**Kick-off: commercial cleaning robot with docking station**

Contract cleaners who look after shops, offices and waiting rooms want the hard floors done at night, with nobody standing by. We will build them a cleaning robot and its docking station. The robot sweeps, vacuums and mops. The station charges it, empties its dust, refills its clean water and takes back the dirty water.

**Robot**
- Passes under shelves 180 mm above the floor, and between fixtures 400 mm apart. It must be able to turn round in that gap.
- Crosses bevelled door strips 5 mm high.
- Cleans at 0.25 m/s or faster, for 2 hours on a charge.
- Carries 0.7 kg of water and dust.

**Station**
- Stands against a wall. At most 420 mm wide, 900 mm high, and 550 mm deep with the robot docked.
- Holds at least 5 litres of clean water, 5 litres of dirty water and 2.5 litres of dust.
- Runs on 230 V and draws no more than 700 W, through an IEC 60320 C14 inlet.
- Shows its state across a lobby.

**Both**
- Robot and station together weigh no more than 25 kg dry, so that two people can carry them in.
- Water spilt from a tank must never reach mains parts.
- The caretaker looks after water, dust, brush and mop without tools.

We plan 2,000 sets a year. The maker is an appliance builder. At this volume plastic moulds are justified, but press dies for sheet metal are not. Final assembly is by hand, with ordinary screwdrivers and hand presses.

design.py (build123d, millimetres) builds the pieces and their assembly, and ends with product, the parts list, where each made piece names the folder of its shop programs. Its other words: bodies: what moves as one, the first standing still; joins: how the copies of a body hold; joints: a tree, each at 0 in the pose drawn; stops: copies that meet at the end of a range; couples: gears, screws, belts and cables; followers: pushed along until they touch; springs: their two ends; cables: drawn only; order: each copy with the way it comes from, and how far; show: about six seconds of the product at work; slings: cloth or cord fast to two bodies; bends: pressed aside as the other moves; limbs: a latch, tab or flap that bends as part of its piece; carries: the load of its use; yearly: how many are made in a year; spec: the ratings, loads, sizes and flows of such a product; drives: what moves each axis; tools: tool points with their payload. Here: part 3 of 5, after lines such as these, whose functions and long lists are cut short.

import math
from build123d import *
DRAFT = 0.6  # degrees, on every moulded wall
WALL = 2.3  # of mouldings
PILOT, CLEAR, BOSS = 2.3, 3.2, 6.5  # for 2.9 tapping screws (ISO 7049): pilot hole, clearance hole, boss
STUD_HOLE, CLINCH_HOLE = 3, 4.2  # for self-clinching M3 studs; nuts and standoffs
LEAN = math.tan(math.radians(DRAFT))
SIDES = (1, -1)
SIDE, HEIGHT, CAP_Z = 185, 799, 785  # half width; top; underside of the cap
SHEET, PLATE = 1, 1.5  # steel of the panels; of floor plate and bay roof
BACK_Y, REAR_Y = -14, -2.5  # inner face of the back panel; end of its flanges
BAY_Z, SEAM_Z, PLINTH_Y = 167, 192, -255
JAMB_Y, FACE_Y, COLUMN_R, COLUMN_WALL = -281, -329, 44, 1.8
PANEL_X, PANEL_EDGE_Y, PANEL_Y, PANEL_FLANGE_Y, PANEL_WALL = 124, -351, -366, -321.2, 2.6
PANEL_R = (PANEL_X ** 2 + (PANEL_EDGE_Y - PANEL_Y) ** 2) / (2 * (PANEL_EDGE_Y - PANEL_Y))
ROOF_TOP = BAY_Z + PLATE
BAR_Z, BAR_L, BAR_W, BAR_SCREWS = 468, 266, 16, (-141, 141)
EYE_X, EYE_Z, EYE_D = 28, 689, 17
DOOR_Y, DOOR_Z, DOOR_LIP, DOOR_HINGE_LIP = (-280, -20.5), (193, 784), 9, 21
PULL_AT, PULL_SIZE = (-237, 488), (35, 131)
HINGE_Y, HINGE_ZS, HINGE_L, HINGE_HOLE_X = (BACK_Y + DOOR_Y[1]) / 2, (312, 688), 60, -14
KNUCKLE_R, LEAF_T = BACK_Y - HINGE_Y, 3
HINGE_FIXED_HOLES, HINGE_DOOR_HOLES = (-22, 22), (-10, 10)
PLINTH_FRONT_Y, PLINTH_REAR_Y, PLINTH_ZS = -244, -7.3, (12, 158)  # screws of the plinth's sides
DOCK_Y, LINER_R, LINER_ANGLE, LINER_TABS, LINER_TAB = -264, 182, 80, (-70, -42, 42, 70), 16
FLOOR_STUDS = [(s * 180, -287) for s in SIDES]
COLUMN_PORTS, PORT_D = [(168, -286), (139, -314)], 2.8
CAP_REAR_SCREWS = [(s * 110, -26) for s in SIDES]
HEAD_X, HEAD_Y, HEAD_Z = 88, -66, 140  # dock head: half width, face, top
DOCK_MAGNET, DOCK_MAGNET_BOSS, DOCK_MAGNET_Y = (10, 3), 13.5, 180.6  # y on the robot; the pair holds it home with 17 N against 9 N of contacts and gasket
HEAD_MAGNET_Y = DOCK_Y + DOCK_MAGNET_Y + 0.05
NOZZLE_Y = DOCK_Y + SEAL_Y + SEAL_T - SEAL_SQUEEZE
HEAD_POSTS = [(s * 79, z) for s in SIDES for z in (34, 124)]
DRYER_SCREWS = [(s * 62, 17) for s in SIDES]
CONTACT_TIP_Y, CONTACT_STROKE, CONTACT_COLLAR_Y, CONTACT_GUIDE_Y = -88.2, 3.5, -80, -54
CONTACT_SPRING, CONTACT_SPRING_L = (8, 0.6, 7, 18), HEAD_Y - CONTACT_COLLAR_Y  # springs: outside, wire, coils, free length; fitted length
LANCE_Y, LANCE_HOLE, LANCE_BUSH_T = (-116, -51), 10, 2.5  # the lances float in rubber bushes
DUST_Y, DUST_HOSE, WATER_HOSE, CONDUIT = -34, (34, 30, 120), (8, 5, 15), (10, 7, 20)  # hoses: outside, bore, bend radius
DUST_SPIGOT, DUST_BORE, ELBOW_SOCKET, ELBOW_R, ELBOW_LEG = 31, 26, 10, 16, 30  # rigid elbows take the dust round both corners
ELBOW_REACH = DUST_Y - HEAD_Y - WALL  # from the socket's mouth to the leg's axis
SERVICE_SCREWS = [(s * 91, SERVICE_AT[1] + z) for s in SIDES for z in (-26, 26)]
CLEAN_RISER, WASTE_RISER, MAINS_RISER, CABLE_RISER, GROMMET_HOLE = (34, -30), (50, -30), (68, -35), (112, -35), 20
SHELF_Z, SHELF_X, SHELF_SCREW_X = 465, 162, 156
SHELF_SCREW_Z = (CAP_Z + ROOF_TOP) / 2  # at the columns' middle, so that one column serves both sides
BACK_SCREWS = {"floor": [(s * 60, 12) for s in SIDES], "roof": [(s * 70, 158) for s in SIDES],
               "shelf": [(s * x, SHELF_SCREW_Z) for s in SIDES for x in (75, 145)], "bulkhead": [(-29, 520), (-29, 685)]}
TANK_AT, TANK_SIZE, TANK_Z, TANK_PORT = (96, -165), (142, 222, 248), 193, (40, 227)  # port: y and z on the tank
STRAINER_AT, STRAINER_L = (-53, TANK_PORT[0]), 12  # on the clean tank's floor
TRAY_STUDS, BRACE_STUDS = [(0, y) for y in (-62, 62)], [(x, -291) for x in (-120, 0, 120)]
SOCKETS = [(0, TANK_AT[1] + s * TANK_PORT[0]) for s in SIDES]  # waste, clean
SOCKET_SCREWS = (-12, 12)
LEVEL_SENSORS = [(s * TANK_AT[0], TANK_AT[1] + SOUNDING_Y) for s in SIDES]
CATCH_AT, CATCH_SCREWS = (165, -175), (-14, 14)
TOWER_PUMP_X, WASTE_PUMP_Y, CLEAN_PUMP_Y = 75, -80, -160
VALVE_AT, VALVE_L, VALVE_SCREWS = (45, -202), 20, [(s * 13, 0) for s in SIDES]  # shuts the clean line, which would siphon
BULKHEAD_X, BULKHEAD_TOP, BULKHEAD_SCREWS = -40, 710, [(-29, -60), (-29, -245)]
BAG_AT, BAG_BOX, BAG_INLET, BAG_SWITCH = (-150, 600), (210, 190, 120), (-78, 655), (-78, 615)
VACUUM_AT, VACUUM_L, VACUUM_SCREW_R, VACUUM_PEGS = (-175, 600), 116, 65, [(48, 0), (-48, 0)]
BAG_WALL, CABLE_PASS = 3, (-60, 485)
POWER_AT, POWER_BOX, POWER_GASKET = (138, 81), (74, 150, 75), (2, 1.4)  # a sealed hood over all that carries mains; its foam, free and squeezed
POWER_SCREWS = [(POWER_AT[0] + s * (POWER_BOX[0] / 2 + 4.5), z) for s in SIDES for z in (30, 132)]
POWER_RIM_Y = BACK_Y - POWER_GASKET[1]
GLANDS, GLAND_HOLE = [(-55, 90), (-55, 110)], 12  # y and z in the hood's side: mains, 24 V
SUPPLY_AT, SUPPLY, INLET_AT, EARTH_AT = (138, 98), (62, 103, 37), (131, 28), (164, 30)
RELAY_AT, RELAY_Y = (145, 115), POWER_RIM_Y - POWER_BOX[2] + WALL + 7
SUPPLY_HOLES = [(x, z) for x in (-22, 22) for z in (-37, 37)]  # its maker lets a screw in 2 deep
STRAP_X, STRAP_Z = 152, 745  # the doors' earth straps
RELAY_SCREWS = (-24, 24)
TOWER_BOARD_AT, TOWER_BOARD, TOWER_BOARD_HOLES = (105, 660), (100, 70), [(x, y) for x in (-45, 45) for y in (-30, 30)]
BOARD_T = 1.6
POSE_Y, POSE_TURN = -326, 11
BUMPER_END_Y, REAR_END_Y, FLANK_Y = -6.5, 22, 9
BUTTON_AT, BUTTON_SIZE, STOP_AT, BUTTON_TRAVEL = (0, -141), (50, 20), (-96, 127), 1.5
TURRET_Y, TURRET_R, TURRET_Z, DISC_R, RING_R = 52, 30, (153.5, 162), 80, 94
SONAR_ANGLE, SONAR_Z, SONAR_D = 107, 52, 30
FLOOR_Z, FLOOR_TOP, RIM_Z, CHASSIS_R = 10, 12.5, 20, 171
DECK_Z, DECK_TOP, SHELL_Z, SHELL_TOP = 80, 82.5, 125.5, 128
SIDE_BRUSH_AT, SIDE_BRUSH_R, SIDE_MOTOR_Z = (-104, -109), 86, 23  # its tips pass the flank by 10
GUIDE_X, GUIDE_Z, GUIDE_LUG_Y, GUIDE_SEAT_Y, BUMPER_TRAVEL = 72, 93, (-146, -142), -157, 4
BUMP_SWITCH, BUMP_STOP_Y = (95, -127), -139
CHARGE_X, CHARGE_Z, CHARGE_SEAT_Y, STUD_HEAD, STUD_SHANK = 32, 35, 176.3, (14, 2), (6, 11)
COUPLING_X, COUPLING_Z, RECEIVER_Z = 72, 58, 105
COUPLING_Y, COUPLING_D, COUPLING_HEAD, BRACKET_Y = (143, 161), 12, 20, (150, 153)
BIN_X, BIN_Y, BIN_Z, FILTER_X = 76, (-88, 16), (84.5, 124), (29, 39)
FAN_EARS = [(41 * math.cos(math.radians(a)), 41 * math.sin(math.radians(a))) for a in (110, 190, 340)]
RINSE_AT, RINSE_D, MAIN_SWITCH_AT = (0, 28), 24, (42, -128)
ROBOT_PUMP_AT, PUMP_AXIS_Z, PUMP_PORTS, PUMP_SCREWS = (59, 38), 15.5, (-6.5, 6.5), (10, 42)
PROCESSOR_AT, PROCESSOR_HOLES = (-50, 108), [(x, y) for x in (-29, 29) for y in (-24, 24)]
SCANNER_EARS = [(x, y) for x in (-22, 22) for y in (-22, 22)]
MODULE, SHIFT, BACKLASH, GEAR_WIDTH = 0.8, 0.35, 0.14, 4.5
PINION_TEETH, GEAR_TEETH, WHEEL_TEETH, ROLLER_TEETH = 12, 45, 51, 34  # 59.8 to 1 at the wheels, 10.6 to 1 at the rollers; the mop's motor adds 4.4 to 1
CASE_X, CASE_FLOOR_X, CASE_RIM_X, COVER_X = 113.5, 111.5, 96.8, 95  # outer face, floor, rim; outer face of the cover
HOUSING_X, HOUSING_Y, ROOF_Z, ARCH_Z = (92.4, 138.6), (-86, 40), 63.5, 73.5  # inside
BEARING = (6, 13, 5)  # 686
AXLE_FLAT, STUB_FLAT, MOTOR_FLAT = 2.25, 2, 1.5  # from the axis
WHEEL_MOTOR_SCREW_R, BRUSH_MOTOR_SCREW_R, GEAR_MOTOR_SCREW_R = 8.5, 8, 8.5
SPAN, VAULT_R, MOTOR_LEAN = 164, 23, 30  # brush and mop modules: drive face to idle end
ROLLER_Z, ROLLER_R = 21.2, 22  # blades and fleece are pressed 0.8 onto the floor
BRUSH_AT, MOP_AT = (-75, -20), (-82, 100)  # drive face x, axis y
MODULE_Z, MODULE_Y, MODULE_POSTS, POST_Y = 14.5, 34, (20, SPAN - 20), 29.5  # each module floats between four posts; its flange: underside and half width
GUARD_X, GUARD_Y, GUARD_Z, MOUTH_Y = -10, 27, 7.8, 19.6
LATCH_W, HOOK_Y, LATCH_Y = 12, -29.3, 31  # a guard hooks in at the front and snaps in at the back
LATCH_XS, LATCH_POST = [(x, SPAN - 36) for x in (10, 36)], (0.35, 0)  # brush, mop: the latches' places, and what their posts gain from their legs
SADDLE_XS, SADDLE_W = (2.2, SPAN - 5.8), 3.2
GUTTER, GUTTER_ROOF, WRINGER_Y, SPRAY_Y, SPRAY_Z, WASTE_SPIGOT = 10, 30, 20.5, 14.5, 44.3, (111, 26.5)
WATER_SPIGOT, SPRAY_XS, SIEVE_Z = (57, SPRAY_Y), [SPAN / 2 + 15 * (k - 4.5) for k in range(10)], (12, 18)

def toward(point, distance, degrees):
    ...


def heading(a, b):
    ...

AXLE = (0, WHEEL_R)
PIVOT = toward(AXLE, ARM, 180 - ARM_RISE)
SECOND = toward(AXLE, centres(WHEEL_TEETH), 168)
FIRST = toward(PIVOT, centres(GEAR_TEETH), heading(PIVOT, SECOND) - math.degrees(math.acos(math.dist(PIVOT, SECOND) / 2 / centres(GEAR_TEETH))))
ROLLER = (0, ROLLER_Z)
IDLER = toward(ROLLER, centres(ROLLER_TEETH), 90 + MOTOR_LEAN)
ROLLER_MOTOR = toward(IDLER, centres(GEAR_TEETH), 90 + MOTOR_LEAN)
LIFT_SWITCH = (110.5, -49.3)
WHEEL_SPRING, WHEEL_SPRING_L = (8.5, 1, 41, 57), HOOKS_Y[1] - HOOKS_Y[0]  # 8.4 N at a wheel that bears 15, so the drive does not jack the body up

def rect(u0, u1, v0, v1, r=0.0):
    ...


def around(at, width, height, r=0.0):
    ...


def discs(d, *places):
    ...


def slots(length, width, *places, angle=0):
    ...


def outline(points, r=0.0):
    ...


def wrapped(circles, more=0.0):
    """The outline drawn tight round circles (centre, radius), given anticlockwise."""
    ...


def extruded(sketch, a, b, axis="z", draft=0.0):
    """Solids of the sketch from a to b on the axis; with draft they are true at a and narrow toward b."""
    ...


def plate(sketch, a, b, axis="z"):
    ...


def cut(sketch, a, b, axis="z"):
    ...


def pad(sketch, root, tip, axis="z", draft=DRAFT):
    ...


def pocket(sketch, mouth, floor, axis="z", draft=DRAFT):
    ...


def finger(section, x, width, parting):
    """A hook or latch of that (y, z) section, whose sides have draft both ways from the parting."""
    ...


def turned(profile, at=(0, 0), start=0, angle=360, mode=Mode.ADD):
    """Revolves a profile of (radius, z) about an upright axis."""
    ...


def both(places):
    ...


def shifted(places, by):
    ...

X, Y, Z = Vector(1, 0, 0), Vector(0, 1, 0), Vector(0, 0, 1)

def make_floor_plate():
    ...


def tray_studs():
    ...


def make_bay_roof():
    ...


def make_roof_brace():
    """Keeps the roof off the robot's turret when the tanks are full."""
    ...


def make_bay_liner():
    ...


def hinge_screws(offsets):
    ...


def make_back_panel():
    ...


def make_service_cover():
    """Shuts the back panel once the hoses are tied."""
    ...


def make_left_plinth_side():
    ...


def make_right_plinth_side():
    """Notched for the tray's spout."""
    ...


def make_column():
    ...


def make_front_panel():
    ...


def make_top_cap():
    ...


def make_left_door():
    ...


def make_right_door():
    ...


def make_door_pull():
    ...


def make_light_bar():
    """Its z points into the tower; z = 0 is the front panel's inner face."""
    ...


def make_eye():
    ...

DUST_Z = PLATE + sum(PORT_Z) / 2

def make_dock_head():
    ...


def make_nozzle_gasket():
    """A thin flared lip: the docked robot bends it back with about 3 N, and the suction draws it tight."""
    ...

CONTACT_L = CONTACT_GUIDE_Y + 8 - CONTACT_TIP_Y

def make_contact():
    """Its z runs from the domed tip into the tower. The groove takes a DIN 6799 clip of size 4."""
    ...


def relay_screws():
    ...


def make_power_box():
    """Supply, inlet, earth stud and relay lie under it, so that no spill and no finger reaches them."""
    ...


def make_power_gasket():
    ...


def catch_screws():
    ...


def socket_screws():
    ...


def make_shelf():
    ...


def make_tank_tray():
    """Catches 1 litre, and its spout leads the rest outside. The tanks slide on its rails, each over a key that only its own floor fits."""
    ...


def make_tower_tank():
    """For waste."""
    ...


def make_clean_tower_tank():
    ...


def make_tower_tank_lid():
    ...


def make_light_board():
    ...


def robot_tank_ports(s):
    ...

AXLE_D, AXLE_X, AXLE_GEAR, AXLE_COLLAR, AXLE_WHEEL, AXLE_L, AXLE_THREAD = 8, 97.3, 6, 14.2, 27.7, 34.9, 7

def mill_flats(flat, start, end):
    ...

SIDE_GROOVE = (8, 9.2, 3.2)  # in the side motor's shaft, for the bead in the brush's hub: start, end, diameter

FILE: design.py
def gutter(more):
    return rect(10 - more, SPAN - 10 + more, WRINGER_Y + 1.5 - more, VAULT_R + GUTTER - 2 + more, 1 + more)


def roller_guard(mop):
    """A tray with a ramp at its front, by which a sill lifts the module. It comes off without a tool."""
    rear, low, rim, over = GUTTER * mop, GUARD_Z, MODULE_Z, MODULE_Z + WALL + 0.1
    back, catch, post = GUARD_Y + rear, LATCH_Y + rear, LATCH_POST[mop]
    hook = [(-GUARD_Y + 1.6, rim - 2.2), (HOOK_Y, rim - 2.2), (HOOK_Y, over), (HOOK_Y - 1.5, over), (HOOK_Y - 1.5, over + 1), (HOOK_Y - 0.5, over + 1.8), (HOOK_Y + 1.6, over + 1.8),
            (HOOK_Y + 1.8, rim), (-GUARD_Y + 1.6, rim)]
    latch = [(back - 1.3, rim - 2), (back - 1.1, 26), (back - 0.2, 27), (catch - 1, 27), (catch - 0.1, 26), (catch, over + 3), (catch + 0.9, over + 0.5), (catch + 0.9, over), (catch, over),
             (catch - 0.1, low), *shifted([(catch - 1.4, low), (catch - 1.6, 25.7), (back + 0.2, 25.7), (back + 0.05, rim - 2)], (post, 0))]
    with BuildPart() as guard:
        tray = extruded(outline([(-GUARD_Y, rim), (-23, low), (back - 2, low), (back, rim)]), GUARD_X - 1, SPAN + 1, "x")[0]
        add(tray & extruded(rect(GUARD_X, SPAN, -60, 60), rim, 0, draft=DRAFT)[0])
        skid = extruded(outline([(-17, low + 1), (-6, low - 2.7), (6, low - 2.7), (17, low + 1)]), GUARD_X, 3, "x")[0]  # under the gear
        add(skid & extruded(rect(GUARD_X + 0.8, 1.9, -60, 60), rim, 0, draft=DRAFT)[0])
        hollow = extruded(outline([(2.4 - GUARD_Y, rim), (-22, FLOOR_Z), (back - 3.5, FLOOR_Z), (back - 2.2, rim)]), GUARD_X, SPAN, "x")[0]
        add(hollow & extruded(rect(GUARD_X + 1.9, SPAN - 1.9, -60, 60), rim, 0, draft=DRAFT)[0], mode=Mode.SUBTRACT)
        cut(outline([(-12, FLOOR_Z), (-4.5, low - 1.2), (4.5, low - 1.2), (12, FLOOR_Z)]), -7, 0, "x")
        cut(rect(7, SPAN - 7, -MOUTH_Y, MOUTH_Y, 2), low, FLOOR_Z)
        if not mop:  # the brush's gear presses its bearing down; this rib leads the force to the hook and the latch beside it
            add(tray & extruded(rect(SADDLE_XS[0], SADDLE_XS[0] + SADDLE_W, -60, 60), FLOOR_Z, rim, draft=DRAFT)[0])
        for x in SADDLE_XS:  # saddles that hold the bearings up
            pad(rect(x, x + SADDLE_W, -5.5, 5.5), FLOOR_Z, ROLLER_Z - 4)
            cut(discs(BEARING[1], ROLLER), x, x + SADDLE_W, "x")
        for x in LATCH_XS[mop]:
            for section in (hook, latch):
                finger(section, x, LATCH_W, rim)
        if mop:  # gutter; its front wall wrings the fleece, and a rib holds the filter off its floor
            pad(gutter(1.5), FLOOR_Z, ROLLER_Z)
            pocket(gutter(0), ROLLER_Z, FLOOR_Z)
            for x0, x1 in ((14, WASTE_SPIGOT[0] - 6), (WASTE_SPIGOT[0] + 6, SPAN - 14)):
                plate(rect(x0, x1, WASTE_SPIGOT[1] - 0.6, WASTE_SPIGOT[1] + 0.6), FLOOR_Z, SIEVE_Z[0])
    return guard.part


def make_brush_guard():
    return roller_guard(False)


def make_mop_guard():
    return roller_guard(True)


def make_gutter_filter():
    """Open-cell foam of 45 pores an inch keeps hair and grit from the pump. It is rinsed with the guard."""
    with BuildPart() as foam:
        plate(gutter(0.2) - discs(5, WASTE_SPIGOT), 0, SIEVE_Z[1] - SIEVE_Z[0])
    return foam.part


def make_pickup_lip():
    """A rubber blade that touches the floor behind the brush, and ramps the dirt up into it."""
    with BuildPart() as lip:
        plate(outline([(MOUTH_Y, GUARD_Z), (14, 0), (14.9, 0), (MOUTH_Y + 0.8, GUARD_Z - 1.2), (MOUTH_Y + 5, GUARD_Z - 1.2), (MOUTH_Y + 5, GUARD_Z)]), 7, SPAN - 7, "x")
    return lip.part


PLUG_X, TUBE_D, TUBE_WALL, TUBE_RIB = 6.4, 28, 1, (2, 0.8)
TUBE_L = SPAN - 2 * (PLUG_X + 2.6)
SLEEVE_BORE = 27.3  # brush and fleece are stretched 2.5% on their tubes
STUB_X, STUB_L = -5.5, 26


def tube_outline(d=TUBE_D):
    """Two ribs drive the brush or the fleece, which is pulled off over the idle end to be washed or changed."""
    return discs(d) + around((0, 0), TUBE_D + 2 * TUBE_RIB[1], TUBE_RIB[0])


def make_roller_tube():
    with BuildPart() as tube:
        plate(tube_outline() - discs(TUBE_D - 2 * TUBE_WALL), 0, TUBE_L)
    return tube.part


def make_roller_plug():
    bore = TUBE_D / 2 - TUBE_WALL
    with BuildPart() as plug:
        turned([(3.06, 0), (4, 0), (4.1, 1), (TUBE_D / 2, 1), (TUBE_D / 2, 2.6), (bore - 0.02, 2.6), (bore - 0.13, 12), (bore - 1.8, 12), (bore - 1.95, 3), (5.1, 3), (4.95, 14), (3.01, 14), (2.96, 9)])
    return plug.part


def make_roller_stub():
    r = BEARING[0] / 2
    with BuildPart() as stub:
        turned([(0, 0), (r - 0.4, 0), (r, 0.4), (r, STUB_L - 0.4), (r - 0.4, STUB_L), (0, STUB_L)])
        mill_flats(STUB_FLAT, 0, GEAR_WIDTH)
    return stub.part


# ======================================================================== bought parts, drawn by their outsides
def pan_screw(d, length, head, high, tip):
    """tip: its radius and length."""
    with BuildPart() as screw:
        turned([(0, -length), (tip[0], -length), (d / 2, tip[1] - length), (d / 2, 0), (head / 2, 0), (head / 2, 0.52 * high), (0.32 * head, high), (0, high)])
        cut(around((0, 0), d, d / 4) + around((0, 0), d / 4, d), high / 2, high)
    return screw.part


def make_tapping_screw(length, d=2.9):
    return pan_screw(d, length, 1.9 * d, 0.83 * d, (0.1 * d, 0.8 * d))


def make_sunk_screw():
    with BuildPart() as screw:
        turned([(0, -9.5), (0.3, -9.5), (1.45, -7.2), (1.45, -1.4), (2.75, -0.1), (2.75, 0), (0, 0)])
        cut(around((0, 0), 2.9, 0.7) + around((0, 0), 0.7, 2.9), 0, -1)
    return screw.part


def make_machine_screw(length, d=3):
    return pan_screw(d, length, *{3: (5.6, 2.4), 2.5: (5, 2.1)}[d], (0.38 * d, 0.12 * d))


def make_cheese_screw():
    """Its head is small enough to pass the pinion."""
    with BuildPart() as screw:
        turned([(0, -5), (0.95, -5), (1.25, -4.7), (1.25, 0), (2.25, 0), (2.25, 1.5), (2.05, 1.8), (0, 1.8)])
        cut(around((0, 0), 2.5, 0.6) + around((0, 0), 0.6, 2.5), 1.8, 0.8)
    return screw.part


def make_nut(d, flats, high):
    with BuildPart() as nut:
        with BuildSketch():
            RegularPolygon(flats / 2, 6, major_radius=False)
            Circle(d / 2, mode=Mode.SUBTRACT)
        extrude(amount=high)
    return nut.part


def make_lock_nut():
    with BuildPart() as nut:
        add(make_nut(3, 5.5, 2.4))
        turned([(1.5, 2.4), (2.6, 2.4), (2.6, 3.4), (2.2, 4), (1.5, 4)])
    return nut.part


def make_ring_terminal():
    """The wire leaves along x."""
    with BuildPart() as tag:
        plate(discs(5.7) + rect(0, 6, -1.5, 1.5) - discs(3.2), 0, TAG_T)
        plate(discs(4.3, (0, 2.2)), 5, TAG_L, "x")
    return tag.part


TIE_LOCK_Z = 1.6


def make_hose_tie(d, width):
    """A cable tie drawn into a hose, near its end at z = 0."""
    with BuildPart() as tie:
        plate(discs(d + 1.6), 2.5, 2.5 + width)
        plate(rect(0, d / 2 + 3.6, -2.5, 2.5) - discs(d), TIE_LOCK_Z, 3.4 + width)
        cut(discs(d - 0.4), 0, 10)
    return tie.part


def make_ring(outside, bore, length):
    """Washers, bearing rings and standoffs."""
    with BuildPart() as ring:
        plate(discs(outside) - discs(bore), 0, length)
    return ring.part


def make_spring(size, fitted):
    outside, wire, _, _ = size
    return make_ring(outside, outside - 2 * wire, fitted)


def make_wheel_spring():
    outside, wire, _, _ = WHEEL_SPRING
    r = (outside - wire) / 2
    with BuildPart() as spring:
        plate(discs(outside) - discs(outside - 2 * wire), 1.55 * r, WHEEL_SPRING_L - 1.55 * r)
        with Locations(*[Location((0, 0, z), (90, 0, 0)) for z in (r, WHEEL_SPRING_L - r)]):  # hooks
            Torus(r, wire / 2)
        add(extruded(around((0, 0), 2 * outside, 2 * outside), 0, WHEEL_SPRING_L), mode=Mode.INTERSECT)  # its length counts to the middle of their wire
    return spring.part


def make_pin(d, length, edge=0.3):
    """Dowel pins, studs and magnets."""
    with BuildPart() as pin:
        turned([(0, 0), (d / 2 - edge, 0), (d / 2, edge), (d / 2, length - edge), (d / 2 - edge, length), (0, length)])
    return pin.part


def make_e_clip():
    with BuildPart() as clip:
        plate(discs(9) - discs(4) - rect(0, 5, -1.67, 1.67), 0, 0.7)
    return clip.part


def make_revolved(profile):
    with BuildPart() as piece:
        turned(profile)
    return piece.part


def sensor_profile(d, nose, collar, body):
    """A nose with its lens on a wider body, which seats at z = 0."""
    return [(0, -body), (collar / 2, -body), (collar / 2, 0), (d / 2, 0), (d / 2, nose), (d / 2 - 1, nose), (0, nose - 0.5)]


GROMMET = [(7.5, 2), (12.5, 2), (12.5, 0), (GROMMET_HOLE / 2, 0), (GROMMET_HOLE / 2, -PLATE), (11.2, -PLATE), (9.8, -PLATE - 2), (7.5, -PLATE - 2)]
SONAR = [(0, -12), (13, -12), (13, -5), (SONAR_D / 2 - 0.03, -5), (SONAR_D / 2 - 0.03, 0), (SONAR_D / 2 - 1.2, 0), (7, -5), (0, -5)]
CLINCH_NUT, TAG_L, TAG_T = [(1.5, -0.9), (CLINCH_HOLE / 2, -0.9), (CLINCH_HOLE / 2, 0), (3.15, 0), (3.15, 1.5), (1.5, 1.5)], 15, 0.75
COUPLING = [(1.5, COUPLING_Y[0] - 8), (2.7, COUPLING_Y[0] - 8), (2.7, COUPLING_Y[0]), (COUPLING_D / 2, COUPLING_Y[0]), (COUPLING_D / 2, BRACKET_Y[0] - 2), (7.5, BRACKET_Y[0] - 2),
            (7.5, BRACKET_Y[0]), (COUPLING_D / 2, BRACKET_Y[0]), (COUPLING_D / 2, BRACKET_Y[1]), (COUPLING_HEAD / 2, BRACKET_Y[1]), (COUPLING_HEAD / 2, COUPLING_Y[1]),
            (COUPLING_HEAD / 2 - 1, COUPLING_Y[1]), (2.8, COUPLING_Y[1] - 7), (2.8, COUPLING_Y[0] + 3), (1.5, COUPLING_Y[0] + 3)]  # its funnel catches a lance 7 off centre
BUNG = [(0, 2), (0, -1), (RINSE_D / 2 - 2.5, -1), (RINSE_D / 2 - 2.5, -5), (RINSE_D / 2 - 0.5, -5), (RINSE_D / 2 + 0.25, -3.5), (RINSE_D / 2 + 0.25, 0), (RINSE_D / 2 + 4, 0), (RINSE_D / 2 + 4, 2)]
BUSH_Y = (HEAD_Y - LANCE_BUSH_T, HEAD_Y + WALL + LANCE_BUSH_T)
LANCE_BUSH = [(2.45, BUSH_Y[0]), (7, BUSH_Y[0]), (7, HEAD_Y), (LANCE_HOLE / 2, HEAD_Y), (LANCE_HOLE / 2, HEAD_Y + WALL), (5.8, HEAD_Y + WALL), (4.8, BUSH_Y[1]), (2.45, BUSH_Y[1])]
LANCE = [(1.5, LANCE_Y[0]), (2, LANCE_Y[0]), (2.5, LANCE_Y[0] + 1.5), (2.5, BUSH_Y[0] - 1.5), (4, BUSH_Y[0] - 1.5), (4, BUSH_Y[0]), (2.5, BUSH_Y[0]), (2.5, BUSH_Y[1]), (3.1, BUSH_Y[1]),
         (2.7, BUSH_Y[1] + 2), (2.7, LANCE_Y[1]), (1.5, LANCE_Y[1])]
STRAINER = [(1.5, STRAINER_L + 7), (2.7, STRAINER_L + 7), (2.7, STRAINER_L), (9, STRAINER_L), (9, 0), (0, 0), (0, 1), (8, 1), (8, STRAINER_L - 1), (1.5, STRAINER_L - 1)]  # its wall is mesh
GLAND_SEAT = 2
GLAND = [(3.5, -WALL - 3), (5.7, -WALL - 3), (6.5, -WALL - 0.05), (5.9, -WALL - 0.05), (5.9, 0), (8, 0), (8, 9), (CONDUIT[0] / 2, 9), (CONDUIT[0] / 2, GLAND_SEAT), (3.5, GLAND_SEAT)]
SOCKET_SEAL = [(8.5, 12.5), (8.5, 16), (7.5, 16), (5.15, 8.5), (5.15, 6.5), (6.15, 6.5), (6.15, 8.3), (7.5, 12.5)]  # its funnel catches the spigot 2.9 off centre, and its lip follows by 1.5


def make_can_motor(length, screw_r, encoder=0):
    with BuildPart() as motor:
        turned([(1.17, 2), (5, 2), (5, 0), (13, 0), (13.85, -0.9), (13.85, 5.5 - length), (13.35, 5.5 - length), (13.35, -length), (0, -length), (0, -3), (1.17, -3)])
        cut(discs(2.5, (screw_r, 0), (-screw_r, 0)), 0, -4)
        if encoder:
            plate(discs(24), -length, -length - encoder)
        else:
            plate(around((9.1, 0), 0.4, 2.8) + around((-9.1, 0), 0.4, 2.8), -length, -length - 5)  # terminals
            plate(discs(10), -length, -length - 2.5)
    return motor.part


MOTOR_SHAFT = [(0, -2.9), (1.15, -2.9), (1.15, 11.8), (0.95, 12), (0, 12)]


GEAR_MOTOR_HOLES = [toward((0, 0), GEAR_MOTOR_SCREW_R, a) for a in range(45, 360, 90)]


def make_gear_motor(gearbox):
    end = -gearbox - 32
    with BuildPart() as motor:
        turned([(2.1, 2), (6, 2), (6, 0), (11, 0), (11, -gearbox), (10.6, -gearbox), (10.95, -gearbox - 0.9), (10.95, end), (3.5, end), (3.5, end - 2), (0, end - 2), (0, -4), (2.1, -4)])
        cut(discs(2.5, *GEAR_MOTOR_HOLES), 0, -4)
        plate(around((7.2, 0), 0.5, 2) + around((-7.2, 0), 0.5, 2), end, end - 6)  # terminals
    return motor.part


def make_gear_motor_shaft(grooved=False):
    with BuildPart() as shaft:
        add(make_revolved([(0, -4), (2, -4), (2, 11.6), (1.6, 12), (0, 12)]))
        cut(rect(MOTOR_FLAT, 3, -3, 3), 4, 12)
        if grooved:
            cut(discs(5) - discs(SIDE_GROOVE[2]), SIDE_GROOVE[0], SIDE_GROOVE[1])
    return shaft.part


LEVER_PIVOT, LEVER_SLOPES = (-5.3, 5.5), (2.2, 20)  # pressed, free


def make_microswitch():
    with BuildPart() as switch:
        plate(rect(-6.4, 6.4, -1.5, 5) - discs(2, (3.25, 0), (-3.25, 0)), 0, 5.8)
        for z in (0, 4.6):  # cheeks for the lever
            plate(around(LEVER_PIVOT, 2.2, 2), z, z + 1.2)
        for x in (-5.08, 0, 5.08):
            plate(around((x, -3.25), 0.5, 3.5), 2.3, 3.5)
    return switch.part

def make_switch_lever(slope):
    with BuildPart() as lever:
        plate(discs(0.94, LEVER_PIVOT) + Location(LEVER_PIVOT, slope) * rect(0, 10.8, -0.15, 0.15), 1.25, 4.55)
    return lever.part


PLUNGER = [(0, -5), (2.7, -5), (2.7, -4), (2, -4), (2, 8), (0, 8)]


def make_push_switch():
    with BuildPart() as switch:
        turned([(0, -14), (4.75, -14), (4.75, SHELL_Z - SHELL_TOP), (3.5, SHELL_Z - SHELL_TOP), (3.5, 3), (2.05, 3), (2.05, -4), (2.8, -4), (2.8, -5 - BUTTON_TRAVEL), (0, -5 - BUTTON_TRAVEL)])
        plate(around((2.5, 0), 1, 0.6) + around((-2.5, 0), 1, 0.6), -14, -19.1)
    return switch.part


def make_main_switch():
    shell = SHELL_Z - SHELL_TOP
    with BuildPart() as switch:
        plate(around((0, 0), 21, 15, 1), 0, 2)
        plate(around((0, 0), 18.9, 12.8), 0, -12)
        plate(outline([(-7.5, 2), (7.5, 2), (7.5, 5.5), (0, 2.8), (-7.5, 2.8)]), -5, 5, "y")  # rocker
        plate(around((0, 0), 0.8, 4.8) + around((7, 0), 0.8, 4.8), -12, -18)
        for s in SIDES:  # snaps
            plate(outline([(s * 9.2, shell - 0.1), (s * 10.2, shell - 0.1), (s * 9.2, shell - 6)]), -3, 3, "y")
    return switch.part


def make_tank_sensor():
    """Reads the level through the tank's wall."""
    with BuildPart() as sensor:
        plate(around((0, 0), 16, 34, 2), 0, 4)
    return sensor.part


def make_bung():
    with BuildPart() as bung:
        turned(BUNG)
        plate(around((0, 0), 20, 3, 1), 2, 6)  # grip
    return bung.part


def make_led():
    with BuildPart() as led:
        turned([(0, 0), (2.9, 0), (2.9, 1), (2.5, 1), (2.5, 6.1), (0, 6.1)])
        with Locations((0, 0, 6.1)):
            Sphere(2.5)
        plate(around((1.25, 0), 0.5, 0.5) + around((-1.25, 0), 0.5, 0.5), 0, -4)
    return led.part


def make_block(size, r):
    """The battery pack."""
    with BuildPart() as block:
        plate(around((0, 0), *size[:2], r), 0, size[2])
    return block.part


def make_wall_sensor():
    with BuildPart() as sensor:
        plate(around((0, 0), 20, 28, 1), -9, 0)
        plate(around((5.5, 0), 4.6, 21, 1) + around((-5.5, 0), 4.6, 21, 1), 0, 1.5)  # lenses
    return sensor.part


def make_pump():
    """Diaphragm pump: a foot on z = 0 and two barbs toward -x."""
    ports = [(y, PUMP_AXIS_Z) for y in PUMP_PORTS]
    with BuildPart() as pump:
        plate(discs(27, (0, PUMP_AXIS_Z)), 0, 54, "x")
        plate(rect(4, 48, -8, 8, 3), 0, 6)
        plate(discs(5.4, *ports), 0, -7, "x")
        cut(discs(3, *ports), -7, 8, "x")
        cut(slots(16, 3, (0, PUMP_AXIS_Z)), 4, 8, "x")
        cut(discs(3, *[(x, 0) for x in PUMP_SCREWS]), 0, 6.5)
    return pump.part


def make_blower():
    with BuildPart() as blower:
        turned([(0, -2.5), (15.1, -2.5), (15.1, 0), (18, 0), (18, 3), (35, 3), (35, 30), (20, 30), (20, 38), (0, 38)])
        plate(rect(11, 33, 0, 39), 13, 30)  # outlet
        for ear in FAN_EARS:
            plate(wrapped([((0, 0), 12), (ear, 4)]) - discs(CLEAR, ear), 8, 10.5)
        cut(discs(66), 5, 28)
        cut(discs(27), -2.5, 5)
        cut(rect(13, 31, 0, 39), 15, 28)
        cut(discs(4.1), 28, 34)
    return blower.part


def make_impeller(r, z0, z1, shaft_end):
    with BuildPart() as impeller:
        turned([(0, z1 - 1.5), (r, z1 - 1.5), (r, z1), (2, z1), (2, shaft_end), (0, shaft_end)])
        for a in range(0, 360, 40):
            plate(Location(toward((0, 0), r / 2, a), a + 40) * rect(0, r / 2, -0.5, 0.5), z0, z1 - 1.5)
    return impeller.part


def make_vacuum_motor():
    with BuildPart() as motor:
        turned([(18, 3), (53, 3), (53, 41), (35, 41), (35, 104), (12, 104), (12, 110), (0, 110), (0, 60), (2.05, 60), (2.05, 34), (51, 34), (51, 5), (18, 5)])
        cut(discs(12, *[toward((0, 0), 24, a) for a in range(0, 360, 60)]), 34, 104)  # the air cools the windings
        plate(discs(5, *VACUUM_PEGS), 41, 45)
    return motor.part


def make_scanner_base():
    with BuildPart() as base:
        plate(discs(45), -24, 11.5)
        plate(slots(70, 8, angle=45) + slots(70, 8, angle=-45) - discs(CLEAR, *SCANNER_EARS), 0, 2)
        cut(discs(10.1), 4, 11.5)
    return base.part


def make_scanner_head():
    with BuildPart() as head:
        turned([(0, 4), (5, 4), (5, 12), (22, 12), (22, 29), (0, 29)])
        cut(discs(6.5, (-8, 21), (8, 21)), -22, -17, "y")  # laser and lens
    return head.part


def make_processor():
    with BuildPart() as module:
        plate(around((0, 0), 65, 56, 3) - discs(2.7, *PROCESSOR_HOLES), 0, BOARD_T)
        plate(around((0, 4), 34, 34) + around((-14, -23), 18, 6) + around((14, -23), 12, 6), BOARD_T, 7)
        for x in range(-16, 17, 8):  # heat sink
            plate(around((x, 4), 1.6, 34), 7, 18)
    return module.part


def make_filter():
    y0, y1, high = BIN_Y[0] + 2.45, BIN_Y[1] - 2.45, BIN_Z[1] - BIN_Z[0] - 2
    with BuildPart() as pleats:
        plate(rect(y0, y1, 0, high), *FILTER_X, "x")
        for y in range(BIN_Y[0] + 12, BIN_Y[1] - 11, 8):
            cut(around((y, high / 2), 4, high - 6), *FILTER_X, "x")
    return pleats.part


def make_spiral_brush():
    with BuildPart() as brush:
        strips = (discs(2 * ROLLER_R) & (around((0, 0), 50, 3) + around((0, 0), 3, 50))) + discs(TUBE_D + 4)
        add(Solid.extrude_linear_with_rotation(strips.face(), (0, 0, 0), (0, 0, TUBE_L), 120))
        cut(tube_outline(SLEEVE_BORE), 0, TUBE_L)
    return brush.part


def make_mop_sleeve():
    with BuildPart() as sleeve:
        plate(discs(2 * ROLLER_R) - tube_outline(SLEEVE_BORE), 0, TUBE_L)
    return sleeve.part


def make_dust_bag():
    w, h, deep = BAG_BOX
    with BuildPart() as bag:
        plate(around(BAG_AT, w - 16, h - 14, 14), -15, 9 - deep, "x")
        cut(around(BAG_AT, w - 18, h - 16, 13), -17, 10 - deep, "x")
        plate(discs(DUST_HOSE[1] + 8, BAG_INLET), -17, -25, "x")  # collar
        cut(discs(DUST_HOSE[1] + 0.2, BAG_INLET), -15, -25, "x")
    return bag.part


def make_quick_socket():
    """Hangs under z = 0; the tank's spigot enters along x."""
    z = TANK_Z + TANK_PORT[1] - SHELF_Z
    with BuildPart() as socket:
        plate(around((0, 0), 16, 34, 4), -7, 0)
        plate(discs(12), z, -7)
        plate(discs(21, (0, z)), -6, 16, "x")
        plate(discs(5.4), 0, 9)
        cut(discs(2 * SOCKET_SEAL[0][0], (0, z)), -2, 16, "x")
        cut(discs(3), z, 9)
        cut(discs(3, *[(0, y) for y in SOCKET_SCREWS]), 0, -6.5)
    return socket.part


def make_valve():
    """A foot on z = 0, barbs along y, and the coil on top."""
    with BuildPart() as valve:
        plate(around((0, 0), 34, 14, 3), 0, 7)
        plate(around((0, 0), 16, VALVE_L, 2), 0, 23)
        plate(around((0, 0), 22, 20, 3), 23, 48)
        plate(discs(5.4, (0, PUMP_AXIS_Z)), -VALVE_L / 2 - 7, VALVE_L / 2 + 7, "y")
        cut(discs(3, (0, PUMP_AXIS_Z)), -VALVE_L, VALVE_L, "y")
        cut(discs(3, *VALVE_SCREWS), 0, 6.5)
    return valve.part


def make_elbow():
    """Its socket's mouth lies on z = 0; its leg points along x."""
    with BuildPart() as elbow:
        add(make_hose([(0, 0, ELBOW_SOCKET + 2), (0, 0, ELBOW_REACH), (ELBOW_LEG, 0, ELBOW_REACH)], (DUST_HOSE[1] + 0.5, DUST_BORE, ELBOW_R)))
        plate(discs(DUST_SPIGOT + 4) - discs(DUST_BORE), 0, ELBOW_SOCKET + 2)
        cut(discs(DUST_SPIGOT + 0.1), 0, ELBOW_SOCKET)
    return elbow.part


def make_dryer():
    """z = 0 lies on the dock head's back."""
    ears = [(x, z - 14) for x, z in DRYER_SCREWS]
    with BuildPart() as dryer:
        plate(around((0, 0), 110, 24, 3), 0, 36)
        plate(slots(134, 10, (0, ears[0][1])) - discs(CLEAR, *ears), 8, 10.5)
        cut(around((0, -1), 100, 8, 1), 0, 36)
    return dryer.part


def make_power_supply():
    w, l, h = SUPPLY
    with BuildPart() as supply:
        plate(around((0, 0), w, l), 0, h)
        cut(around((0, -l / 2), w - 4, 34), 12, h)  # terminals
        plate(around((0, 7.5 - l / 2), 48, 12), 12, 24)
        cut(discs(5, *[(x, y) for x in range(-24, 25, 12) for y in range(-20, 41, 12)]), h - 1, h)
        cut(discs(3, *SUPPLY_HOLES), 0, 3)
    return supply.part


def make_mains_inlet():
    with BuildPart() as inlet:
        plate(around((0, 0), 31, 51.5, 2), 0, 3)
        plate(around((0, 0), 27.1, 47.1, 2.3), 0, -24)
        cut(outline([(-12.3, -21.8), (12.3, -21.8), (12.3, -10.2), (7.3, -5.2), (-7.3, -5.2), (-12.3, -10.2)]), 3, -13.5)
        for at in ((-7, -15.5), (7, -15.5), (0, -11.5)):
            plate(around(at, 2, 4), -14, 1.5)
            plate(around(at, 0.8, 4.8), -24, -32)
        plate(outline([(-8.8, 3), (8.8, 3), (8.8, 6.5), (0, 3.8), (-8.8, 3.8)]), 7.7, 20.3, "y")  # rocker
        for s in SIDES:  # snaps
            plate(outline([(s * 13.25, -SHEET - 0.1), (s * 14.5, -SHEET - 0.1), (s * 13.25, -SHEET - 7)]), -4, 4, "y")
    return inlet.part


def make_relay():
    with BuildPart() as relay:
        plate(around((0, 0), 60, 45, 2), 0, 23)
        for s in SIDES:
            cut(slots(24, 10, (s * 31, 0)), 3, 23)
            cut(around((s * 27, 12.7), 17, 11) + around((s * 27, -12.7), 17, 11), 15, 23)  # terminals
        cut(discs(4.5, *[(x, 0) for x in RELAY_SCREWS]), 0, 3)
    return relay.part


def make_door_catch():
    with BuildPart() as catch:
        plate(rect(-5, 11, -20, 20, 3) - discs(CLEAR, *[(0, y) for y in CATCH_SCREWS]), 0, 2.5)
        plate(rect(-5, SIDE - SHEET - CATCH_AT[0], -10, 10, 1), 0, 13)
    return catch.part


def make_hinge_leaf(door):
    """The pin stands on z; the leaves lie toward -x, the fixed one at +y."""
    face, half = (-KNUCKLE_R, LEAF_T - KNUCKLE_R) if door else (KNUCKLE_R - LEAF_T, KNUCKLE_R), HINGE_L / 2
    with BuildPart() as leaf:
        plate(rect(-20, -KNUCKLE_R - 0.2, *face), -half, half)
        for z0, z1 in ((-18, -6), (6, 18)) if door else ((-half, -18.1), (-5.9, 5.9), (18.1, half)):
            plate(discs(2 * KNUCKLE_R) + rect(-4, 0, *face), z0, z1)
        cut(discs(3.05), -half, half) if door else plate(discs(3), -half, half)
        cut(discs(3, *[(HINGE_HOLE_X, z) for z in (HINGE_DOOR_HOLES if door else HINGE_FIXED_HOLES)]), *face, "y")  # M3
    return leaf.part


def make_hose(points, size=WATER_HOSE):
    outside, bore, radius = size
    with BuildPart() as hose:
        with BuildLine() as way:
            FilletPolyline(*points, radius=radius)
        with BuildSketch(Plane(points[0], z_dir=Vector(points[1]) - Vector(points[0]))):
            Circle(outside / 2)
            Circle(bore / 2, mode=Mode.SUBTRACT)
        sweep(path=way.line)
    return hose.part


def hose_ends(*ways, lock=-Y):
    """Both ends of each hose, z pointing along it; lock: where the lock of a tie points on an upright end."""
    ends = [(Vector(a), Vector(b) - Vector(a)) for points in ways for a, b in (points[:2], points[:-3:-1])]
    return [Plane(at, x_dir=lock if abs(way.Z) > 1 else Z, z_dir=way).location for at, way in ends]


# ---- The ways of the hoses. The robot's left tank takes waste, its right one clean water.
def robot_hoses(s):
    inner, _, outer = sorted(robot_tank_ports(s), key=lambda port: abs(port[0]))
    x, (front, rear), z = ROBOT_PUMP_AT[0], [ROBOT_PUMP_AT[1] + y for y in PUMP_PORTS], FLOOR_TOP + PUMP_AXIS_Z
    (bx, by), top, end = (shifted([WASTE_SPIGOT], MOP_AT)[0], 60, GUTTER_ROOF + 3) if s > 0 else (shifted([WATER_SPIGOT], MOP_AT)[0], 70, SPRAY_Z + 2)
    loop, back, beside, behind = 81, 56, 108, 121.5  # x of the turn at the pump, y of the way back; x and y of the way round the mop's drive
    return {"tank": [(*inner, DECK_Z), (*inner, 60), (inner[0], 50, z), (s * 73, rear, z), (s * x, rear, z)],
            "mop": [(s * x, front, z), (s * loop, front, z), (s * loop, back, 48), (bx, 63, 46), (bx, 88, top), (bx, by, top), (bx, by, end)],
            "dock": [(*outer, DECK_Z), (*outer, 54), *[(s * x, y, COUPLING_Z) for x, y in ((beside, 85), (beside, behind), (COUPLING_X, behind), (COUPLING_X, COUPLING_Y[0]))]]}


def glands():
    """Two in the power box's side, which leans by its draft, and one in the vacuum housing's end; z points outward."""
    side = POWER_AT[0] - POWER_BOX[0] / 2
    return [Plane((side + (POWER_RIM_Y - y) * LEAN, y, z), z_dir=(-1, -LEAN, 0)) for y, z in GLANDS] + [Plane((BULKHEAD_X + VACUUM_L, *VACUUM_AT), z_dir=X)]


def tower_hoses():
    z, x, low, barb = SHELF_Z + SHEET + PUMP_AXIS_Z, TOWER_PUMP_X, PLATE + COUPLING_Z, BUSH_Y[1] + 2
    waste, clean = ([y + port for port in PUMP_PORTS] for y in (WASTE_PUMP_Y, CLEAN_PUMP_Y))
    (wx, wy), (cx, cy), (vx, vy), top = WASTE_RISER, CLEAN_RISER, VALVE_AT, SHELF_Z + SHEET
    box, _, motor = glands()
    knee, leg = box.origin + box.z_dir * (box.origin.X - MAINS_RISER[0]), ELBOW_R + 2
    return {"waste riser": [(COUPLING_X, barb, low), (COUPLING_X, wy, low), (wx, wy, 100), (wx, wy, z), (wx, waste[1], z), (x, waste[1], z)],
            "waste": [(x, waste[0], z), (x - 20, waste[0], z), (*SOCKETS[0], z + 11), (*SOCKETS[0], top)],
            "clean": [(*SOCKETS[1], top), (*SOCKETS[1], z + 11), (SOCKETS[1][0], -255, z), (vx, -255, z), (vx, vy - VALVE_L / 2, z)],
            "valve": [(vx, vy + VALVE_L / 2, z), (vx, clean[0], z), (x, clean[0], z)],
            "clean riser": [(x, clean[1], z), (x - 20, clean[1], z), (cx, -140, 512), (cx, cy, 512), (cx, cy, 153), (cx, -62, 153), (-wx, -62, 153), (-wx, cy, 125), (-wx, cy, 100),
                            (-COUPLING_X, cy, low), (-COUPLING_X, barb, low)],
            "pickup": [(-76, *TANK_PORT), (STRAINER_AT[0], *TANK_PORT), (*STRAINER_AT, WALL + STRAINER_L)],
            "dust": [(0, DUST_Y, DUST_Z + leg), (0, DUST_Y, 500), (0, BAG_INLET[0], 590), (0, BAG_INLET[0], BAG_INLET[1] - leg)],
            "conduit": [box.origin + box.z_dir * GLAND_SEAT, knee, knee + Z * 30, (*MAINS_RISER, 152), (*MAINS_RISER, 530), motor.origin + X * 44, motor.origin + X * GLAND_SEAT]}


# ======================================================================== places
ROBOT = Location((0, POSE_Y, PLATE), (0, 0, POSE_TURN))
MODULES = [Location(BRUSH_AT), Location(MOP_AT)]
TANKS = [Location((s * TANK_AT[0], TANK_AT[1], TANK_Z), (0, 0, 90 - 90 * s)) for s in SIDES]
BAR_Y = PANEL_Y + PANEL_WALL + 0.15
BAG_X = BULKHEAD_X - SHEET
SWITCH_TOP = SHELL_TOP + 8


def facing(at, way, across=None):
    return Plane(at, x_dir=across, z_dir=way).location


def row(places, level, way):
    """Places on a level of one axis, their z pointing the way."""
    k = [abs(v) for v in way].index(1)
    return [facing((*p[:k], level, *p[k:]), way) for p in places]


def on_shaft(x, at, way, turn=0):
    """A place on a shaft that lies across the robot at (y, z); its z points way along x, and it is turned about the shaft."""
    return facing((x, *at), way * X, (0, *toward((0, 0), 1, turn)))


def mesh(shafts, counts):
    """How each shaft of a gear train is turned, so that every tooth faces a gap."""
    turns = [0]
    for a, b, count in zip(shafts, shafts[1:], counts):
        line = heading(a, b)
        turns.append(line + 180 + (180 - (turns[-1] - line) * PINION_TEETH) / count)
    return turns


_, FIRST_TURN, SECOND_TURN, AXLE_TURN = mesh([PIVOT, FIRST, SECOND, AXLE], [GEAR_TEETH, GEAR_TEETH, WHEEL_TEETH])
_, IDLER_TURN, ROLLER_TURN = mesh([ROLLER_MOTOR, IDLER, ROLLER], [GEAR_TEETH, ROLLER_TEETH])


def in_wheels(x, at, way, turn=0):
    return [on_shaft(s * x, at, s * way, turn) for s in SIDES]


def wheel_rows(places, x, way):
    return [on_shaft(s * x, at, s * way) for s in SIDES for at in places]


def in_rollers(*places):
    return [module * place for module in MODULES for place in places]


def eyes():
    """On the front panel's inner face, z toward the middle of its curve."""
    lean = math.asin(EYE_X / PANEL_R)
    ways = [Vector(-s * math.sin(lean), math.cos(lean), 0) for s in SIDES]
    return [facing(Vector(0, PANEL_Y + PANEL_R, EYE_Z) - way * (PANEL_R - PANEL_WALL - 0.15), way) for way in ways]


def copies(piece, places, frame=Location()):
    return [frame * place * piece for place in places]


if __name__ == "__main__":
    short, middle, long = (make_tapping_screw(length) for length in (6.5, 9.5, 13))
    fine, fine_long, stout = make_tapping_screw(6.5, 2.2), make_tapping_screw(9.5, 2.2), make_tapping_screw(9.5, 3.5)
    m3 = {length: make_machine_screw(length) for length in (3, 4, 6, 8)}
    magnet, large_washer, switch, back = make_pin(8, 3, 0.17), make_ring(9, 3.2, 0.8), make_microswitch(), BACK_Y + SHEET
    dock_magnet = make_pin(*DOCK_MAGNET, 0.17)
    sensor = make_revolved(sensor_profile(9.85, 4, 13, 10))
    hinges = [Location((s * SIDE, HINGE_Y, z), (0, 90 - 90 * s, 0)) for s in SIDES for z in HINGE_ZS]
    contacts, lances = both([(CHARGE_X, PLATE + CHARGE_Z)]), both([(COUPLING_X, PLATE + COUPLING_Z)])
    tag, contact_tags = make_ring_terminal(), [facing((x, CONTACT_TIP_Y + CONTACT_L, z), Y, Z) for x, z in contacts]
    tower_board, light_bar, vacuum = facing((TOWER_BOARD_AT[0], back - 8, TOWER_BOARD_AT[1]), -Y, X), facing((0, BAR_Y, BAR_Z), Y, X), facing((BULKHEAD_X, *VACUUM_AT), X, Y)
    bearings = [on_shaft(s * x, AXLE, s) for s in SIDES for x in (CASE_FLOOR_X, AXLE_X + AXLE_WHEEL - BEARING[2])] + in_rollers(on_shaft(PLUG_X, ROLLER, -1), on_shaft(SPAN - PLUG_X, ROLLER, 1))
    brush_motor, mop_motor = (module * on_shaft(2, ROLLER_MOTOR, -1, heading(ROLLER_MOTOR, IDLER) + turn) for module, turn in zip(MODULES, (90, 45)))
    side_motor, lock_nut, hose_tie = facing((*SIDE_BRUSH_AT, SIDE_MOTOR_Z), -Z, X), make_lock_nut(), make_hose_tie(WATER_HOSE[0], 2.5)
    earths = [facing((EARTH_AT[0], back, EARTH_AT[1]), -Y, -Z), *[facing((s * STRAP_X, back, STRAP_Z), -Y, Z) for s in SIDES],
              *[facing((s * (SIDE + HINGE_HOLE_X), DOOR_Y[1], STRAP_Z), -Y, Z) for s in SIDES]]
    side_turn = -65
    lift_switches = [Location((*LIFT_SWITCH, ROOF_Z + WALL), (0, 0, 180)), Location((-LIFT_SWITCH[0], LIFT_SWITCH[1], ROOF_Z + WALL + 5.8), (180, 0, 0))]
    bump_switches, lever = [Location((*at, DECK_TOP), (0, 0, 180)) for at in both([BUMP_SWITCH])], make_switch_lever(LEVER_SLOPES[1])
    guides, flanks, turret = both([(GUIDE_X, GUIDE_Z)]), [Location((0, FLANK_Y), 90 - 90 * s) for s in SIDES], Location((0, TURRET_Y))
    stud_tags = [facing((x, CHARGE_SEAT_Y - STUD_SHANK[1], z), -Y, Z) for x, z in both([(CHARGE_X, CHARGE_Z)])]
    overflows = [facing((*at, DECK_Z), -Z, Y) for at in both([robot_tank_ports(1)[1]])]
    hoses, waste, clean = tower_hoses(), robot_hoses(1), robot_hoses(-1)
    robot_ties = hose_ends(*waste.values(), *clean.values(), lock=Y) + overflows
    robot_ties[3], robot_ties[9] = (Location((*shifted([at], MOP_AT)[0], z - TIE_LOCK_Z)) for at, z in ((WASTE_SPIGOT, GUTTER_ROOF + WALL), (WATER_SPIGOT, SPRAY_Z + 2)))  # these sit on the mop
    assembly = Compound(children=[
        Location() * make_floor_plate(),  # Floor plate-1
        *copies(make_pin(3, 8), row(FLOOR_STUDS, 0, Z)),  # Floor stud
        Location() * make_back_panel(),  # Back panel-1
        *copies(short, row(BACK_SCREWS["floor"], back, Y)),  # Floor screw
        Location((0, back)) * make_service_cover(),  # Service cover-1
        *copies(short, row(SERVICE_SCREWS, back + SHEET, Y)),  # Service screw
        Location((0, DOCK_Y)) * make_bay_liner(),  # Bay liner-1
        Location((0, 0, BAY_Z)) * make_bay_roof(),  # Bay roof-1
        *copies(short, row(BACK_SCREWS["roof"], back, Y)),  # Roof screw
        Location((SIDE + SHEET / 2, 0)) * make_left_plinth_side(),  # Left plinth side-1
        Location((-SIDE - SHEET / 2, 0)) * make_right_plinth_side(),  # Right plinth side-1
        *copies(m3[4], [on_shaft(s * (SIDE + SHEET), (y, z), s) for s in SIDES for y in (PLINTH_FRONT_Y, PLINTH_REAR_Y) for z in PLINTH_ZS]),  # Plinth screw
        *copies(make_revolved(CLINCH_NUT), [on_shaft(s * (SIDE - t), (y, z), -s) for y, t in ((PLINTH_FRONT_Y, PLATE), (PLINTH_REAR_Y, SHEET)) for z in PLINTH_ZS for s in SIDES]),  # Plinth nut
        *copies(make_column(), [Location((0, 0, SHELF_SCREW_Z), (0, 90 - 90 * s, 0)) for s in SIDES]),  # Column
        *copies(stout, row(both(COLUMN_PORTS), BAY_Z, -Z) + row(both(COLUMN_PORTS), CAP_Z + 2.5, Z)),  # Column screw
        Location() * make_front_panel(),  # Front panel-1
        light_bar * make_light_bar(),  # Light bar-1
        facing((0, BAR_Y + 9 + BOARD_T, BAR_Z), -Y, X) * make_light_board(),  # Light board-1
        *copies(fine, row([(0, y) for y in BAR_SCREWS], 9 + BOARD_T, Z), light_bar),  # Light board screw
        *copies(make_eye(), eyes()),  # Eye
        *copies(make_led(), [eye * facing((0, 0, 9), -Z) for eye in eyes()]),  # Eye lamp
        Location((0, 0, CAP_Z)) * make_top_cap(),  # Top cap-1
        *copies(short, row(CAP_REAR_SCREWS, CAP_Z + 2.5, Z)),  # Cap screw
        Location((SIDE, 0)) * make_left_door(),  # Left door-1
        Location((-SIDE, 0)) * make_right_door(),  # Right door-1
        *copies(make_door_pull(), [facing((s * SIDE, *PULL_AT), s * X, Y) for s in SIDES]),  # Door pull
        *copies(make_hinge_leaf(False), hinges),  # Fixed leaf
        *copies(make_hinge_leaf(True), hinges),  # Door leaf
        *copies(m3[4], row(hinge_screws(HINGE_FIXED_HOLES), back, Y)),  # Hinge screw
        *copies(m3[4], row(hinge_screws(HINGE_DOOR_HOLES), DOOR_Y[1] - SHEET, -Y)),  # Door screw
        *copies(make_door_catch(), [Location((s * CATCH_AT[0], CATCH_AT[1], SHELF_Z + SHEET), (0, 0, 90 - 90 * s)) for s in SIDES]),  # Door catch
        *copies(short, row(catch_screws(), SHELF_Z + SHEET + 2.5, Z)),  # Catch screw
        Location() * make_dock_head(),  # Dock head-1
        *copies(middle, row(HEAD_POSTS, back, Y)),  # Head screw
        facing((0, NOZZLE_Y, DUST_Z), -Y, X) * make_nozzle_gasket(),  # Nozzle gasket-1
        facing((0, HEAD_MAGNET_Y, PLATE + CHARGE_Z), Y) * dock_magnet,  # Dock magnet-1
        *copies(make_contact(), row(contacts, CONTACT_TIP_Y, Y)),  # Contact
        *copies(make_spring(CONTACT_SPRING, CONTACT_SPRING_L), row(contacts, CONTACT_COLLAR_Y, Y)),  # Contact spring
        *copies(make_e_clip(), [facing((x, CONTACT_GUIDE_Y, z), Y, -Z) for x, z in contacts]),  # Contact clip
        *copies(tag, contact_tags),  # Contact tag
        *copies(m3[4], [at * Location((0, 0, TAG_T)) for at in contact_tags]),  # Contact screw
        *copies(make_revolved(LANCE_BUSH), row(lances, 0, Y)),  # Lance bush
        *copies(make_revolved(LANCE), row(lances, 0, Y)),  # Lance
        facing((0, HEAD_Y + WALL, PLATE + RECEIVER_Z), -Y) * sensor,  # Beacon-1
        facing((0, HEAD_Y + WALL, 14), Y, X) * Location((0, 0), 180) * make_dryer(),  # Dryer-1
        *copies(middle, row(DRYER_SCREWS, HEAD_Y + WALL + 10.5, Y)),  # Dryer screw
        facing((SUPPLY_AT[0], BACK_Y, SUPPLY_AT[1]), -Y, X) * make_power_supply(),  # Power supply-1
        *copies(m3[3], row(shifted(SUPPLY_HOLES, SUPPLY_AT), back, Y)),  # Supply screw
        facing((INLET_AT[0], back, INLET_AT[1]), Y, Z) * make_mains_inlet(),  # Mains inlet-1
        *copies(make_pin(3, 8), earths),  # Earth stud
        *copies(tag, [at * Location((0, 0, SHEET)) for at in earths]),  # Earth tag
        *copies(make_ring(7, 3.2, 0.5), [at * Location((0, 0, SHEET + TAG_T)) for at in earths]),  # Earth washer
        *copies(lock_nut, [at * Location((0, 0, SHEET + TAG_T + 0.5)) for at in earths]),  # Earth nut
        Location() * make_power_box(),  # Power box-1
        facing((POWER_AT[0], BACK_Y, POWER_AT[1]), -Y, X) * make_power_gasket(),  # Power gasket-1
        *copies(middle, row(POWER_SCREWS, back, Y)),  # Power box screw
        *copies(make_revolved(GLAND), [gland.location for gland in glands()]),  # Gland
        Location() * make_hose(hoses["conduit"], CONDUIT),  # Conduit-1
        facing((RELAY_AT[0], RELAY_Y, RELAY_AT[1]), Y, Z) * make_relay(),  # Relay-1
        *copies(middle, row(relay_screws(), RELAY_Y + 3, Y)),  # Relay screw
        *copies(make_revolved(GROMMET), [Location((*at, z)) for z in (ROOF_TOP, SHELF_Z + SHEET) for at in (CABLE_RISER, MAINS_RISER)] + [facing((BULKHEAD_X, *CABLE_PASS), X)]),  # Grommet
        Location((0, 0, ROOF_TOP)) * make_tank_tray(),  # Tank tray-1
        Location((0, 0, ROOF_TOP)) * make_roof_brace(),  # Roof brace-1
        *copies(make_pin(3, 10), row(tray_studs() + BRACE_STUDS, BAY_Z, Z)),  # Roof stud
        *copies(lock_nut, row(tray_studs(), ROOF_TOP + 2.5, Z) + row(BRACE_STUDS, ROOF_TOP + PLATE, Z)),  # Roof nut
        TANKS[0] * make_tower_tank(),  # Tower tank-1
        TANKS[1] * make_clean_tower_tank(),  # Clean tower tank-1
        *copies(make_tower_tank_lid(), [tank * Location((0, 0, TANK_SIZE[2])) for tank in TANKS]),  # Tower tank lid
        TANKS[1] * make_hose(hoses["pickup"]),  # Pickup hose-1
        TANKS[1] * Location((*STRAINER_AT, WALL)) * make_revolved(STRAINER),  # Strainer-1
        Location((0, 0, SHELF_Z)) * make_shelf(),  # Shelf-1
        *copies(short, row(BACK_SCREWS["shelf"], back, Y) + row(both([(SHELF_SCREW_X, SHELF_SCREW_Z)]), JAMB_Y + SHEET, Y)),  # Shelf screw
        *copies(make_quick_socket(), [Location((*at, SHELF_Z), (0, 0, 90 - 90 * s)) for at, s in zip(SOCKETS, SIDES)]),  # Tank socket

        *copies(make_revolved(SOCKET_SEAL), [facing((*at, TANK_Z + TANK_PORT[1]), s * X) for at, s in zip(SOCKETS, SIDES)]),  # Socket seal
        *copies(m3[6], row(socket_screws(), SHELF_Z + SHEET, Z)),  # Socket screw
        *copies(make_revolved(sensor_profile(12, 14, 17, 12)), row(LEVEL_SENSORS, SHELF_Z + SHEET, -Z)),  # Level sensor
